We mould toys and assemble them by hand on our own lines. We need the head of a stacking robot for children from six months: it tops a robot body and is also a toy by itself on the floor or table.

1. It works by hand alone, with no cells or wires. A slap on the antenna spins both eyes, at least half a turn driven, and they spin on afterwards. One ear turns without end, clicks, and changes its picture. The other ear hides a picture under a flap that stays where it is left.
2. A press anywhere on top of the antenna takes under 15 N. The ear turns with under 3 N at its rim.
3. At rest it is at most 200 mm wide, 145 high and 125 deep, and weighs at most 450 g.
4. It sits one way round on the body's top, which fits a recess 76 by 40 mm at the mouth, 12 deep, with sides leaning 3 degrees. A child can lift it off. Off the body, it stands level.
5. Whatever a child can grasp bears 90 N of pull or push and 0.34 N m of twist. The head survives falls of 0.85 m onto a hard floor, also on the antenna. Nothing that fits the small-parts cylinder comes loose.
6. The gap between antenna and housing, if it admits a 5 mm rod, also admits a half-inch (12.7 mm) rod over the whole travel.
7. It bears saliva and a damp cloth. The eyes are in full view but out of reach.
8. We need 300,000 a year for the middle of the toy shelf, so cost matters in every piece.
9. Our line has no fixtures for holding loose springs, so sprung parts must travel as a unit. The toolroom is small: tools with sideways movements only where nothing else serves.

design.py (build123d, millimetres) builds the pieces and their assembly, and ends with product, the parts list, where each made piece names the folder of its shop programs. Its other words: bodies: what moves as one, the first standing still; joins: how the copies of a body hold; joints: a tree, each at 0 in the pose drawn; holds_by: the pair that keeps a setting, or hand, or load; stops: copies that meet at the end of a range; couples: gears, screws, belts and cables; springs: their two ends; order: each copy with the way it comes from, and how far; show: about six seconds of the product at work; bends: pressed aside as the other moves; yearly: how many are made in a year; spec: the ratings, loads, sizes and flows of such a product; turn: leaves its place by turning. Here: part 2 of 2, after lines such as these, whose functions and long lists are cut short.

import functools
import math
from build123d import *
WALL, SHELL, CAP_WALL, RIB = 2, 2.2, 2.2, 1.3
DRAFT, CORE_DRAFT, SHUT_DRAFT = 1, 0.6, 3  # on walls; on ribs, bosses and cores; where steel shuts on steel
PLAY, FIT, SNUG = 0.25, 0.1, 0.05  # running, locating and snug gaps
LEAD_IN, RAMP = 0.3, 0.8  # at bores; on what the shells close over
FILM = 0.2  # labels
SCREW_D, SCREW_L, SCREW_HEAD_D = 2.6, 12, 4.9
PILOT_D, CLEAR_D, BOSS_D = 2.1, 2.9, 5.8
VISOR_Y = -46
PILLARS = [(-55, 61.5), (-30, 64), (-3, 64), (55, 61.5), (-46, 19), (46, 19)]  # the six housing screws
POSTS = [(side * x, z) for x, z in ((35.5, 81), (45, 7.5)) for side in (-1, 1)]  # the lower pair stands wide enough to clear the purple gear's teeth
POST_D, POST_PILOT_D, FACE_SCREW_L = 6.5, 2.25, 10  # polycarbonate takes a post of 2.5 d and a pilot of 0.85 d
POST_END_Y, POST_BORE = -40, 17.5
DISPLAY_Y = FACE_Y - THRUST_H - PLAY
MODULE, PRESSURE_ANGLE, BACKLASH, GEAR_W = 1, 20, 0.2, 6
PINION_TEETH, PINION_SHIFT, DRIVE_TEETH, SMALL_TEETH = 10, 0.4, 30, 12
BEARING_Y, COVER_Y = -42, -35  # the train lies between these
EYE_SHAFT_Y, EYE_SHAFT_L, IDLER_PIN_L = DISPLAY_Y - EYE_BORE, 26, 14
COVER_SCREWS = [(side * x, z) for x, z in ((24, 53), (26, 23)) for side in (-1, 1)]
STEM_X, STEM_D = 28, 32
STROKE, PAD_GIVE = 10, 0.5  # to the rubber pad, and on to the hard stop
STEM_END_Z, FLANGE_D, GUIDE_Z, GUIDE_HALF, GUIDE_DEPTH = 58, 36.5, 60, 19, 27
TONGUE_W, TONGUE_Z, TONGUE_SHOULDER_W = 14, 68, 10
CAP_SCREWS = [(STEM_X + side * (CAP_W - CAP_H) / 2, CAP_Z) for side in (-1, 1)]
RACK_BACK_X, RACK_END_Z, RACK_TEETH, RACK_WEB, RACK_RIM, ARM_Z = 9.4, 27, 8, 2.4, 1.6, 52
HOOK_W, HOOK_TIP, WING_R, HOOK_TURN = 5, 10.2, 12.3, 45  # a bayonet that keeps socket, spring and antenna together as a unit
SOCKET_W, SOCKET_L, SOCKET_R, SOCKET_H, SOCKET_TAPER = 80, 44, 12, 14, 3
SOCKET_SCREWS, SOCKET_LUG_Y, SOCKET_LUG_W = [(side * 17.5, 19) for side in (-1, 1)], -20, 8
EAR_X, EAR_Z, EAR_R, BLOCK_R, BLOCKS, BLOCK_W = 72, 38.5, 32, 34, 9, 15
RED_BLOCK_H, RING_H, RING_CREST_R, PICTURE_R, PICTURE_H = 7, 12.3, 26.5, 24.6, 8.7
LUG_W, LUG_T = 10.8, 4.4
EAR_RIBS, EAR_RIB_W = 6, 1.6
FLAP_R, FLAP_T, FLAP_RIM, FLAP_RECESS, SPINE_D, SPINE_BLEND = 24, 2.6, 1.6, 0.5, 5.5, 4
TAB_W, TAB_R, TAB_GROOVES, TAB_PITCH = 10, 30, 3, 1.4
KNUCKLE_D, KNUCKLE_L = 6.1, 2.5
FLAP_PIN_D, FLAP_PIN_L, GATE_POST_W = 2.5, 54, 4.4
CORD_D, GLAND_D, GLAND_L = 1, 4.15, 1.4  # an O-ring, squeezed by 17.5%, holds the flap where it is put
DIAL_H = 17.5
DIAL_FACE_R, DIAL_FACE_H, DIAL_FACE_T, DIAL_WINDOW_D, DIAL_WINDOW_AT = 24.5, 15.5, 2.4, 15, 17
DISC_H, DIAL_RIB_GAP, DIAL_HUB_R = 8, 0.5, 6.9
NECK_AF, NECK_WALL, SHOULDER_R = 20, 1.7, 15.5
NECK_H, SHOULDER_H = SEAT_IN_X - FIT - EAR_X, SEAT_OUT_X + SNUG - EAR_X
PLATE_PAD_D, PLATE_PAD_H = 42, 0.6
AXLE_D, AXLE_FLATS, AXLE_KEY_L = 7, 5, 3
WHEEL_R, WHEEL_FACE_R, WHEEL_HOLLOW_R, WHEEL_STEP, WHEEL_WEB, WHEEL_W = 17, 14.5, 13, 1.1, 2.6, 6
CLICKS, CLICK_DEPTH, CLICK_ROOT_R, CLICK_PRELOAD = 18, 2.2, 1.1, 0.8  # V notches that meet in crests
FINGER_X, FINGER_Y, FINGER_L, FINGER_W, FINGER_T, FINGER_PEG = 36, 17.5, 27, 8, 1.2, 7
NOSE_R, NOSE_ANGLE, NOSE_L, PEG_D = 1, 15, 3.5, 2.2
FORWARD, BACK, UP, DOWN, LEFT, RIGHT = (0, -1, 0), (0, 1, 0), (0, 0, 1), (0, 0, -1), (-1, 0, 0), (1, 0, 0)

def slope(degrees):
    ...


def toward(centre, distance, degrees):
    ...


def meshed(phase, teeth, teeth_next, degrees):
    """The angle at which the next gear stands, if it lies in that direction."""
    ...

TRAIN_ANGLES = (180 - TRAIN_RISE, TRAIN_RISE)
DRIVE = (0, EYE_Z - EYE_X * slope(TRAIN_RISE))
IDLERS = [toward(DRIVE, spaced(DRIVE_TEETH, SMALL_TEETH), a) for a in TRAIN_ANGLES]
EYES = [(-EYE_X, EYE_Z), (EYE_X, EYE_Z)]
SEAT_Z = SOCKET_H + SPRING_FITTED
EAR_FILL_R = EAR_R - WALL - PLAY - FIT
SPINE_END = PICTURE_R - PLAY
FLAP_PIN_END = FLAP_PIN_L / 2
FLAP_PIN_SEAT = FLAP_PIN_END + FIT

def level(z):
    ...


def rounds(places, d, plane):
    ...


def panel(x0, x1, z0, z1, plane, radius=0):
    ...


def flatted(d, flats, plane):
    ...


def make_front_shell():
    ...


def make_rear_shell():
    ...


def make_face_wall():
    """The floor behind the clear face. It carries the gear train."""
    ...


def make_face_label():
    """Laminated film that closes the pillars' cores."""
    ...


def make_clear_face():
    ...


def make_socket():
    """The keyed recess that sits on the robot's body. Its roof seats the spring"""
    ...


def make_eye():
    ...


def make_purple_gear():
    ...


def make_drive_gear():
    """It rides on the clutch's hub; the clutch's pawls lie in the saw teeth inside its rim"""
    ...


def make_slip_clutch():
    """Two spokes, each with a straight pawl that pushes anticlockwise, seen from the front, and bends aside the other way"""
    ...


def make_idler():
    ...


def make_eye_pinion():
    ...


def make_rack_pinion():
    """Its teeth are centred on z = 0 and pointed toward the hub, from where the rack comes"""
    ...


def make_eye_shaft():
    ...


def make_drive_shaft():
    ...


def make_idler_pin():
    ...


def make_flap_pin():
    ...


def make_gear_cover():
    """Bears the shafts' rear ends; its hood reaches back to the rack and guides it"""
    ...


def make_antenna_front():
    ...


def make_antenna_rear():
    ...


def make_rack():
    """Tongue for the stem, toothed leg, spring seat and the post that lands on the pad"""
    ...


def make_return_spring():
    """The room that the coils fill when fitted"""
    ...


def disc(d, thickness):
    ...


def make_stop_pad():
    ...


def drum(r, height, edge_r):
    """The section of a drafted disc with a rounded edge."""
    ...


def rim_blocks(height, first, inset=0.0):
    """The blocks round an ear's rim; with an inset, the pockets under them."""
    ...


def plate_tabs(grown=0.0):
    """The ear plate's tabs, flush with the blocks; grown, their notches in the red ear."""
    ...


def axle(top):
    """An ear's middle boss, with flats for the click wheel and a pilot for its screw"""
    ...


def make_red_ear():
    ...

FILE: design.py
@functools.cache
def make_ear_label():
    return disc(2 * (PICTURE_R - 0.4), FILM)


@functools.cache
def make_flap():
    """Its hinge is the x axis, and it hangs toward -y."""
    with BuildPart() as flap:
        with BuildSketch():
            Circle(FLAP_R)
            Rectangle(2 * FLAP_R, FLAP_R, align=(Align.CENTER, Align.MIN), mode=Mode.SUBTRACT)
            with Locations((0, -TAB_R)):
                RectangleRounded(TAB_W, TAB_R / 2, 3.5, align=(Align.CENTER, Align.MIN))
        extrude(amount=FLAP_T / 2, both=True)
        fillet([e for e in flap.edges().filter_by(Axis.Z, reverse=True) if e.center().Y < -1], 0.6)
        with BuildSketch(level(FLAP_T / 2 - FLAP_RECESS)):
            Circle(FLAP_R - FLAP_RIM)
        mirror(extrude(amount=FLAP_RECESS, mode=Mode.SUBTRACT), Plane.XY, mode=Mode.SUBTRACT)
        with BuildSketch(Plane.YZ):  # grip grooves on the tab
            with Locations(*[(-TAB_R + 2 + k * TAB_PITCH, FLAP_T / 2 + 0.1) for k in range(TAB_GROOVES)]):
                Circle(0.4)
        extrude(amount=TAB_W / 2 - 2, both=True, mode=Mode.SUBTRACT)
        with BuildSketch(Plane.YZ):
            Circle(SPINE_D / 2)
        extrude(amount=SPINE_END, both=True)
        with BuildSketch(Plane.YZ):  # the spine blends into the leaf
            Circle(SPINE_D / 2)
            Rectangle(SPINE_D, FLAP_T - 2 * FLAP_RECESS, align=(Align.MAX, Align.CENTER))
            fillet([v for v in vertices() if 1 - SPINE_D < v.X < 0], SPINE_BLEND)
        extrude(amount=SPINE_END - KNUCKLE_L, both=True)
        mirror(extrude(rounds([(0, 0)], KNUCKLE_D, Plane.YZ.offset(SPINE_END)), -KNUCKLE_L), Plane.YZ)
        extrude(rounds([(0, 0)], GLAND_D, Plane.YZ.offset(-SPINE_END)), GLAND_L, mode=Mode.SUBTRACT)
        extrude(rounds([(0, 0)], FLAP_PIN_D + PLAY, Plane.YZ), PICTURE_R, both=True, mode=Mode.SUBTRACT)
    return flap.part


@functools.cache
def make_friction_ring():
    with BuildPart() as ring:
        Torus((FLAP_PIN_D + CORD_D) / 2, CORD_D / 2)
    return ring.part


@functools.cache
def make_blue_ear():
    """A dial with a window over the picture disc."""
    under, low, window = DIAL_FACE_H - DIAL_FACE_T, DISC_H + DIAL_RIB_GAP, [(DIAL_WINDOW_AT, 0)]
    with BuildPart() as room:
        revolve(drum(EAR_R - WALL, DIAL_H - WALL, 0.5))
        add(rim_blocks(DIAL_H - 1, 0, WALL))
        extrude(rounds([(0, 0)], 2 * (DIAL_FACE_R + WALL), level(under)), DIAL_H, taper=-3, mode=Mode.SUBTRACT)
        # Ribs, a hub ring and the window's collar carry a pull on the rim to the axle; the ring is the thrust face
        with BuildSketch(level(low)):
            with PolarLocations(AXLE_D / 3, EAR_RIBS):
                Rectangle(BLOCK_R, EAR_RIB_W, align=(Align.MIN, Align.CENTER))
        extrude(amount=DIAL_H, taper=-CORE_DRAFT, mode=Mode.SUBTRACT)
        ring = level(DISC_H + FIT)
        extrude(rounds([(0, 0)], 2 * DIAL_HUB_R, ring).cut(rounds([(0, 0)], 2 * (DIAL_HUB_R - EAR_RIB_W), ring)), under, taper=-CORE_DRAFT, mode=Mode.SUBTRACT)
        extrude(rounds(window, DIAL_WINDOW_D + 2 * EAR_RIB_W, level(low)), under - low, taper=-SHUT_DRAFT, mode=Mode.SUBTRACT)
    with BuildPart() as dial:
        revolve(drum(EAR_R, DIAL_H, 2))
        extrude(rounds([(0, 0)], 2 * DIAL_FACE_R, level(DIAL_FACE_H)), DIAL_H, taper=-3, mode=Mode.SUBTRACT)
        fillet(dial.faces().sort_by(Axis.Z)[-1].inner_wires()[0].edges(), 1.5)
        add(rim_blocks(DIAL_H - 0.5, 0))
        add(room.part, mode=Mode.SUBTRACT)
        add(axle(under))
        extrude(rounds(window, DIAL_WINDOW_D, level(low)), DIAL_H, taper=-SHUT_DRAFT, mode=Mode.SUBTRACT)
    return dial.part


def neck(top, end=NECK_H):
    """A hexagonal neck that the shells close round, its ribs that bear on their outer seat, and the bearing for an ear's axle"""
    with BuildPart() as ribs:
        with BuildSketch(level(SHOULDER_H)):
            with PolarLocations(NECK_AF / 2 - 0.5, 6):
                Rectangle(SHOULDER_R - NECK_AF / 2 + 0.5, NECK_WALL, align=(Align.MIN, Align.CENTER))
        extrude(amount=top - SHOULDER_H, taper=-CORE_DRAFT)
        extrude(rounds([(0, 0)], 2 * (SHOULDER_R - RAMP), level(SHOULDER_H)), top - SHOULDER_H, taper=-45, mode=Mode.INTERSECT)
    with BuildPart() as hub:
        with BuildSketch(level(end)):
            RegularPolygon(NECK_AF / 2 - SNUG, 6, major_radius=False, rotation=90)
            RegularPolygon(NECK_AF / 2 - NECK_WALL, 6, major_radius=False, rotation=90, mode=Mode.SUBTRACT)
            Circle(AXLE_D / 2 + NECK_WALL)
        extrude(amount=top - end, taper=-CORE_DRAFT)
        add(ribs.part)
    return hub.part


def axle_bore():
    with BuildPart() as bore:
        extrude(rounds([(0, 0)], AXLE_D + PLAY, level(NECK_H)), DIAL_H - NECK_H, taper=-CORE_DRAFT)
    return bore.part


@functools.cache
def make_ear_plate():
    """Closes the red ear, keys it to the shells and shuts the flap's pin in."""
    with BuildPart() as plate:
        revolve(drum(EAR_FILL_R, WALL, 0.5))
        with BuildSketch():
            with PolarLocations(EAR_R - WALL, BLOCKS, 90):
                RectangleRounded(2.6, BLOCK_W - 2 * WALL - 1.4, 0.5)
        extrude(amount=WALL - 0.5)
        add(plate_tabs())
        extrude(rounds([(0, 0)], PLATE_PAD_D, Plane.XY), -PLATE_PAD_H, taper=45)
        add(neck(0))
        for x0, x1, half, top in ((PICTURE_R + PLAY, FLAP_PIN_SEAT - FIT, FLAP_PIN_D / 2 - FIT, RING_H - FLAP_PIN_D / 2 - FIT),
                                  (-PICTURE_R - LUG_T + FIT, -FLAP_PIN_SEAT - FIT, GATE_POST_W / 2, RING_H + GATE_POST_W / 2)):
            extrude(panel(x0, x1, -half, half, level(top)), WALL / 2 - top, taper=-CORE_DRAFT)
        add(axle_bore(), mode=Mode.SUBTRACT)
    return plate.part


@functools.cache
def make_picture_disc():
    """Stands still behind the blue ear's window"""
    with BuildPart() as picture:
        revolve(drum(EAR_FILL_R, DISC_H, 1))
        revolve(drum(EAR_FILL_R - NECK_WALL, DISC_H - NECK_WALL, 0.5), mode=Mode.SUBTRACT)
        add(neck(DISC_H - NECK_WALL, NECK_H + FIT))
        add(axle_bore(), mode=Mode.SUBTRACT)
    return picture.part


@functools.cache
def make_click_wheel():
    """Screwed to an ear's axle inside the shell, it retains the ear. Only the blue ear's clicks; z points inward"""
    with BuildPart() as wheel:
        extrude(rounds([(0, 0)], 2 * WHEEL_FACE_R, Plane.XY), WHEEL_STEP)
        chamfer(wheel.faces().sort_by(Axis.Z)[0].edges(), RAMP / 2)
        for z in (WHEEL_STEP, WHEEL_W):
            crest = WHEEL_R - (z - WHEEL_STEP) * slope(DRAFT)
            with BuildSketch(level(z)):
                Polygon(*[toward((0, 0), crest - CLICK_DEPTH * (1 - k % 2), k * 180 / CLICKS) for k in range(2 * CLICKS)], align=None)
                fillet(vertices().sort_by_distance((0, 0))[:CLICKS], CLICK_ROOT_R)
        loft(ruled=True)
        extrude(rounds([(0, 0)], 2 * WHEEL_HOLLOW_R, level(WHEEL_WEB)), WHEEL_W, taper=-DRAFT, mode=Mode.SUBTRACT)
        extrude(rounds([(0, 0)], AXLE_D + 2 * WALL, level(WHEEL_WEB)), AXLE_KEY_L + WALL - WHEEL_WEB, taper=DRAFT)
        extrude(flatted(AXLE_D, AXLE_FLATS + FIT, Plane.XY), AXLE_KEY_L, mode=Mode.SUBTRACT)
        extrude(rounds([(0, 0)], CLEAR_D, Plane.XY), WHEEL_W, mode=Mode.SUBTRACT)
    return wheel.part


@functools.cache
def make_click_finger():
    """A leaf whose nose presses into the click wheel; its origin is the screw hole"""
    root, (crest_x, crest_y) = WHEEL_R - CLICK_DEPTH, toward((0, 0), WHEEL_R, 180 / CLICKS)
    floor = root + CLICK_ROOT_R * (math.hypot(crest_x - root, crest_y) / crest_y - 1)
    nose_top = FINGER_Y - floor + CLICK_PRELOAD
    with BuildPart() as finger:
        extrude(panel(-FINGER_PEG - FINGER_W / 2, FINGER_L, -FINGER_W / 2, FINGER_W / 2, Plane.XY, 1), -FINGER_T)
        with BuildSketch(Plane.YZ.offset(FINGER_L - NOSE_L)):
            half = (nose_top - NOSE_R) * slope(NOSE_ANGLE) + NOSE_R / math.cos(math.radians(NOSE_ANGLE))
            Polygon((-half, 0), (half, 0), (0, half / slope(NOSE_ANGLE)), align=None)
            fillet(vertices().sort_by(Axis.Y)[-1], NOSE_R)
        extrude(amount=NOSE_L)
        extrude(rounds([(0, 0)], CLEAR_D, Plane.XY), -FINGER_T, mode=Mode.SUBTRACT)
        extrude(rounds([(-FINGER_PEG, 0)], PEG_D + FIT, Plane.XY), -FINGER_T, mode=Mode.SUBTRACT)
    return finger.part


@functools.cache
def make_screw(length=SCREW_L):
    """Pan-head screw for plastics."""
    with BuildPart() as screw:
        with BuildSketch(Plane.XZ):
            with BuildLine():
                Polyline((1.65, 2.16), (0, 2.16), (0, -length), (0.26, -length), (SCREW_D / 2, 0.8 * SCREW_D - length), (SCREW_D / 2, 0), (SCREW_HEAD_D / 2, 0), (SCREW_HEAD_D / 2, 1.25))
                RadiusArc((SCREW_HEAD_D / 2, 1.25), (1.65, 2.16), -1.2)
            make_face()
        revolve()
    return screw.part


def facing(place, y, turn=0):
    """On an axis of the face, with the piece's z forward."""
    return Location((place[0], y, place[1]), (90, 0, 0)) * Rot(0, 0, turn)


def from_behind(place, y):
    return Location((place[0], y, place[1]), (-90, 0, 0))


def on_ear(side, height=0.0):
    return Plane((side * (EAR_X + height), 0, EAR_Z), x_dir=FORWARD, z_dir=(side, 0, 0)).location


INWARD = Rot(180, 0, 0)
TRAIN_Y = (BEARING_Y + COVER_Y) / 2
IDLER_PHASES = [meshed(0, DRIVE_TEETH, SMALL_TEETH, a) for a in TRAIN_ANGLES]
EYE_PHASES = [meshed(p, SMALL_TEETH, SMALL_TEETH, a) for p, a in zip(IDLER_PHASES, TRAIN_ANGLES)]

if __name__ == "__main__":
    screw = make_screw()
    assembly = Compound(children=[
        Location() * make_face_wall(),  # Face wall-1
        Location() * make_face_label(),  # Face label-1
        Location() * make_clear_face(),  # Clear face-1
        Location() * make_front_shell(),  # Front shell-1
        Location() * make_rear_shell(),  # Rear shell-1
        Location() * make_socket(),  # Stacking socket-1
        Location() * make_gear_cover(),  # Gear cover-1
        *[facing(place, DISPLAY_Y) * make_eye() for place in EYES],  # Eye
        facing(EYES[0], DISPLAY_Y - PLAY) * make_purple_gear(),  # Purple gear-1
        *[from_behind(place, EYE_SHAFT_Y) * make_eye_shaft() for place in EYES],  # Eye shaft
        *[facing(place, TRAIN_Y, phase) * make_eye_pinion() for place, phase in zip(EYES, EYE_PHASES)],  # Eye pinion
        *[from_behind(place, VISOR_Y) * make_idler_pin() for place in IDLERS],  # Idler pin
        *[facing(place, TRAIN_Y, phase) * make_idler() for place, phase in zip(IDLERS, IDLER_PHASES)],  # Idler
        from_behind(DRIVE, VISOR_Y) * make_drive_shaft(),  # Drive shaft-1
        facing(DRIVE, TRAIN_Y) * make_drive_gear(),  # Drive gear-1
        facing(DRIVE, TRAIN_Y) * make_slip_clutch(),  # Slip clutch-1
        from_behind(DRIVE, 0) * make_rack_pinion(),  # Rack pinion-1
        Location() * make_antenna_front(),  # Antenna front-1
        Location() * make_antenna_rear(),  # Antenna rear-1
        Location() * make_rack(),  # Rack-1
        Pos(STEM_X, 0, SOCKET_H) * make_return_spring(),  # Return spring-1
        Pos(STEM_X, 0, SOCKET_H) * make_stop_pad(),  # Stop pad-1
        on_ear(-1) * make_red_ear(),  # Red ear-1
        on_ear(-1, PICTURE_H) * make_ear_label(),  # Ear label-1
        on_ear(-1, RING_H) * make_flap(),  # Flap-1
        Location((-EAR_X - RING_H, FLAP_PIN_END, EAR_Z), (90, 0, 0)) * make_flap_pin(),  # Flap pin-1
        from_behind((-EAR_X - RING_H, EAR_Z), SPINE_END - GLAND_L / 2) * make_friction_ring(),  # Friction ring-1
        on_ear(-1) * make_ear_plate(),  # Ear plate-1
        on_ear(1) * make_blue_ear(),  # Blue ear-1
        on_ear(1) * make_picture_disc(),  # Picture disc-1
        *[on_ear(side, NECK_H) * INWARD * make_click_wheel() for side in (-1, 1)],  # Click wheel
        facing((FINGER_X, EAR_Z), FINGER_Y) * make_click_finger(),  # Click finger-1
        *[from_behind(place, WALL) * screw for place in PILLARS],  # Housing screw
        *[from_behind(place, POST_END_Y + WALL) * make_screw(FACE_SCREW_L) for place in POSTS],  # Face screw
        *[from_behind(place, COVER_Y + WALL) * screw for place in COVER_SCREWS],  # Cover screw
        *[from_behind(place, SOCKET_LUG_Y + WALL) * screw for place in SOCKET_SCREWS],  # Socket screw
        *[from_behind(place, WALL) * screw for place in CAP_SCREWS],  # Antenna screw
        from_behind((STEM_X, TONGUE_Z), RACK_WEB / 2 + WALL) * screw,  # Antenna screw-3
        *[on_ear(side, NECK_H - AXLE_KEY_L - WALL) * INWARD * screw for side in (-1, 1)],  # Ear screw
        facing((FINGER_X, EAR_Z), FINGER_Y) * screw,  # Finger screw-1
    ])


def made(name, material, finish, **more):
    return {name: {"folder": name.lower().replace(" ", "_"), "material": material, "finish": finish, **more}}


def copies(name, count):
    return [f"{name}-{k + 1}" for k in range(count)]


def put(names, way, travel):
    return {"put": [names] if isinstance(names, str) else names, "from": list(way), "travel": travel}


def hinge(name, place, y):
    return {"name": name, "type": "hinge", "on": "head", "moves": name, "at": [place[0], y, place[1]], "axis": list(BACK)}


YELLOW, BLUE, RED, PURPLE, WHITE = "#ffcf0a plastic", "#0f9fdc plastic", "#e2402f plastic", "#9a4bc0 plastic", "#f2f2f2 plastic"
ACETAL, STEEL = "acetal (POM)", "cold-heading steel C10C"
SIDES = (("near", 1), ("far", 2))
CHILD_N = 90  # the pull or push that whatever a child can grasp must bear

product = {
    "name": "Head of a 4-in-1 stacking robot toy",
    "yearly": 300000,
    "pieces": {
        **made("Face wall", "ABS", YELLOW), **made("Front shell", "ABS", YELLOW), **made("Rear shell", "ABS", YELLOW),
        **made("Stacking socket", "ABS", YELLOW), **made("Clear face", "PC", "clear"),
        **made("Eye", "ABS", WHITE), **made("Purple gear", "ABS", PURPLE),
        **made("Gear cover", "ABS", WHITE), **made("Drive gear", "PA6", WHITE), **made("Rack pinion", "PA6", WHITE),
        **made("Idler", ACETAL, WHITE), **made("Eye pinion", "PA6", WHITE), **made("Rack", ACETAL, WHITE),
        **made("Eye shaft", STEEL, "nickel"), **made("Drive shaft", STEEL, "nickel"), **made("Idler pin", STEEL, "nickel"), **made("Flap pin", "stainless steel 304", "stainless steel"),
        **made("Antenna front", "ABS", BLUE), **made("Antenna rear", "ABS", BLUE),  # the badge is pad printed on the front
        **made("Return spring", "spring steel", "zinc steel"), **made("Stop pad", "rubber EPDM", "black rubber"),
        **made("Red ear", "ABS", RED), **made("Ear plate", "ABS", RED), **made("Flap", "ABS", PURPLE),
        **made("Blue ear", "ABS", BLUE), **made("Picture disc", "ABS", WHITE),  # six pictures are pad printed on the disc
        **made("Click wheel", "ABS", WHITE), **made("Click finger", ACETAL, WHITE, flexible=True),
        **made("Slip clutch", ACETAL, WHITE, flexible=True),  # its pawls flex, its hub doesn't
        "Friction ring": {"bought": f"ORING {FLAP_PIN_D}x{CORD_D}"},
        **made("Face label", "PET", YELLOW), **made("Ear label", "PET", "#35a8d4 plastic"),
        **{f"{use} screw": {"bought": f"TAPPING {SCREW_D}x{SCREW_L}"} for use in ("Housing", "Cover", "Socket", "Antenna", "Ear", "Finger")},
        "Face screw": {"bought": f"TAPPING {SCREW_D}x{FACE_SCREW_L}"},
    },
    "bodies": {
        "head": ["Face wall-1"],
        "antenna": ["Antenna front-1", "Antenna rear-1", "Rack-1", *copies("Antenna screw", 3)],
        "drive gear": ["Drive shaft-1", "Slip clutch-1", "Drive gear-1", "Rack pinion-1"],
        "near idler": ["Idler-1"],
        "far idler": ["Idler-2"],
        "near eye": ["Eye shaft-1", "Eye pinion-1", "Eye-1", "Purple gear-1"],
        "far eye": ["Eye shaft-2", "Eye pinion-2", "Eye-2"],
        "blue ear": ["Blue ear-1", "Click wheel-2", "Ear screw-2"],
        "flap": ["Flap-1", "Friction ring-1"],
    },
    "joins": [
        *[[f"{piece}-{k}", f"Eye shaft-{k}", "press"] for piece in ("Eye", "Eye pinion") for k in (1, 2)],
        *[[pin, "Face wall-1", "press"] for pin in copies("Idler pin", 2)],
        ["Slip clutch-1", "Drive shaft-1", "press"], ["Rack pinion-1", "Drive shaft-1", "press"],
        ["Friction ring-1", "Flap-1", "press"], ["Flap pin-1", "Red ear-1", "press"], ["Stop pad-1", "Stacking socket-1", "press"],
        ["Purple gear-1", "Eye-1", "glue"],  # solvent cement, ABS to ABS
        ["Face label-1", "Face wall-1", "glue"], ["Ear label-1", "Red ear-1", "glue"],
    ],
    "joints": [
        {"name": "antenna", "type": "slide", "on": "head", "moves": "antenna", "at": [STEM_X, 0, GUIDE_Z], "axis": [0, 0, -1], "range": [0, STROKE]},
        hinge("drive gear", DRIVE, TRAIN_Y),
        *[hinge(f"{side} idler", IDLERS[k - 1], TRAIN_Y) for side, k in SIDES],
        *[hinge(f"{side} eye", EYES[k - 1], TRAIN_Y) for side, k in SIDES],
        {"name": "blue ear", "type": "hinge", "on": "head", "moves": "blue ear", "at": [EAR_X, 0, EAR_Z], "axis": list(RIGHT), "holds_by": ["Click finger-1", "Click wheel-2"]},
        {"name": "flap", "type": "hinge", "on": "head", "moves": "flap", "at": [-EAR_X - RING_H, 0, EAR_Z], "axis": list(BACK), "range": [0, 180], "holds_by": ["Friction ring-1", "Flap pin-1"]},
    ],
    "stops": [
        {"joint": "antenna", "at": 0, "between": ["Antenna rear-1", "Rear shell-1"]},
        {"joint": "antenna", "at": STROKE, "between": ["Rack-1", "Stop pad-1"]},
        *[{"joint": "flap", "at": angle, "between": ["Flap-1", "Red ear-1"]} for angle in (0, 180)],
    ],
    "couples": [
        {"follows": "drive gear", "drive": "antenna", "ratio": math.degrees(2 / (MODULE * PINION_TEETH)), "between": ["Rack pinion-1", "Rack-1"]},
        *[{"follows": f"{side} idler", "drive": "drive gear", "ratio": -DRIVE_TEETH / SMALL_TEETH, "between": [f"Idler-{k}", "Drive gear-1"]} for side, k in SIDES],
        *[{"follows": f"{side} eye", "drive": f"{side} idler", "ratio": -1, "between": [f"Eye pinion-{k}", f"Idler-{k}"]} for side, k in SIDES],
    ],
    "springs": [{"copy": "Return spring-1", "from": ["head", [STEM_X, 0, SOCKET_H]], "to": ["antenna", [STEM_X, 0, SEAT_Z]]}],
    "bends": [["Click finger-1", "Click wheel-2"]],
    "order": [
        {"put": ["Face wall-1"]},
        put("Face label-1", FORWARD, 10),
        put(copies("Idler pin", 2), BACK, 60),
        put(copies("Idler", 2), BACK, 60),
        *[step for side, k in SIDES for step in (
            {"group": f"{side} spindle", "steps": [{"put": [f"Eye shaft-{k}"]}, put(f"Eye pinion-{k}", BACK, 15)]},
            put(f"@{side} spindle", BACK, 70))],
        {"group": "drive spindle", "steps": [{"put": ["Drive shaft-1"]}, put("Slip clutch-1", FORWARD, 20), put("Drive gear-1", FORWARD, 15)]},
        put("@drive spindle", BACK, 60),
        put("Gear cover-1", BACK, 60),
        put(copies("Cover screw", 4), BACK, 60),
        put("Rack pinion-1", BACK, 25),
        {"group": "geared eye", "steps": [{"put": ["Eye-1"]}, put("Purple gear-1", BACK, 15)]},
        put("@geared eye", FORWARD, 20),
        put("Eye-2", FORWARD, 20),
        put("Clear face-1", FORWARD, 30),
        put(copies("Face screw", 4), BACK, 60),
        put("Front shell-1", BACK, 60),
        {"group": "antenna", "steps": [
            {"put": ["Antenna front-1"]}, put("Rack-1", BACK, 20),
            put("Antenna rear-1", BACK, 20), put(copies("Antenna screw", 3), BACK, 35)]},
        {"group": "plunger", "steps": [
            {"put": ["Stacking socket-1"]}, put("Stop pad-1", UP, 35), put("Return spring-1", UP, 35),
            {**put("@antenna", UP, 25), "turn": {"at": [STEM_X, 0, SEAT_Z], "axis": list(UP), "angle": HOOK_TURN}}]},
        put("@plunger", BACK, 40),
        put(copies("Socket screw", 2), BACK, 60),
        {"group": "flap", "steps": [{"put": ["Flap-1"]}, put("Friction ring-1", BACK, 10)]},
        {"group": "red ear", "steps": [
            {"put": ["Red ear-1"]}, put("Ear label-1", LEFT, 15), put("@flap", LEFT, 15), put("Flap pin-1", BACK, 65),
            put("Ear plate-1", RIGHT, 25), put("Click wheel-1", RIGHT, 15), put("Ear screw-1", RIGHT, 15)]},
        put("@red ear", BACK, 45),
        {"group": "blue ear", "steps": [{"put": ["Blue ear-1"]}, put("Picture disc-1", LEFT, 30), put("Click wheel-2", LEFT, 15), put("Ear screw-2", LEFT, 15)]},
        put("@blue ear", BACK, 45),
        {"group": "back", "steps": [{"put": ["Rear shell-1"]}, put("Click finger-1", FORWARD, 30), put("Finger screw-1", FORWARD, 35)]},
        put("@back", BACK, 45),
        put(copies("Housing screw", 6), BACK, 60),
    ],
    "show": [
        {"move": {"antenna": STROKE}, "seconds": 0.9}, {"move": {"antenna": 0}, "seconds": 0.7},
        {"move": {"flap": 180}, "seconds": 1.1},
        {"move": {"blue ear": 120}, "seconds": 1.1},
        {"move": {"antenna": STROKE}, "seconds": 0.7}, {"move": {"antenna": 0}, "seconds": 0.6},
        {"move": {"flap": 0}, "seconds": 0.9},
    ],
    "spec": {
        "grams": 380,
        "work": [{"drive": "antenna", "by": "hand", "out": "far eye", "travel": 285, "newtons": 5}],
        "loads": [{"joint": "antenna", "newtons": CHILD_N}, *[{"on": copy, "newtons": CHILD_N, "way": list(way)} for copy, way in (
            ("Red ear-1", LEFT), ("Blue ear-1", RIGHT), ("Antenna front-1", UP), ("Antenna front-1", FORWARD), ("Flap-1", DOWN))],
            *[{"on": "Blue ear-1", "newtons": CHILD_N, "way": list(RIGHT), "at": [EAR_X, side * (EAR_R - 1), EAR_Z]} for side in (-1, 1)]],
    },
}
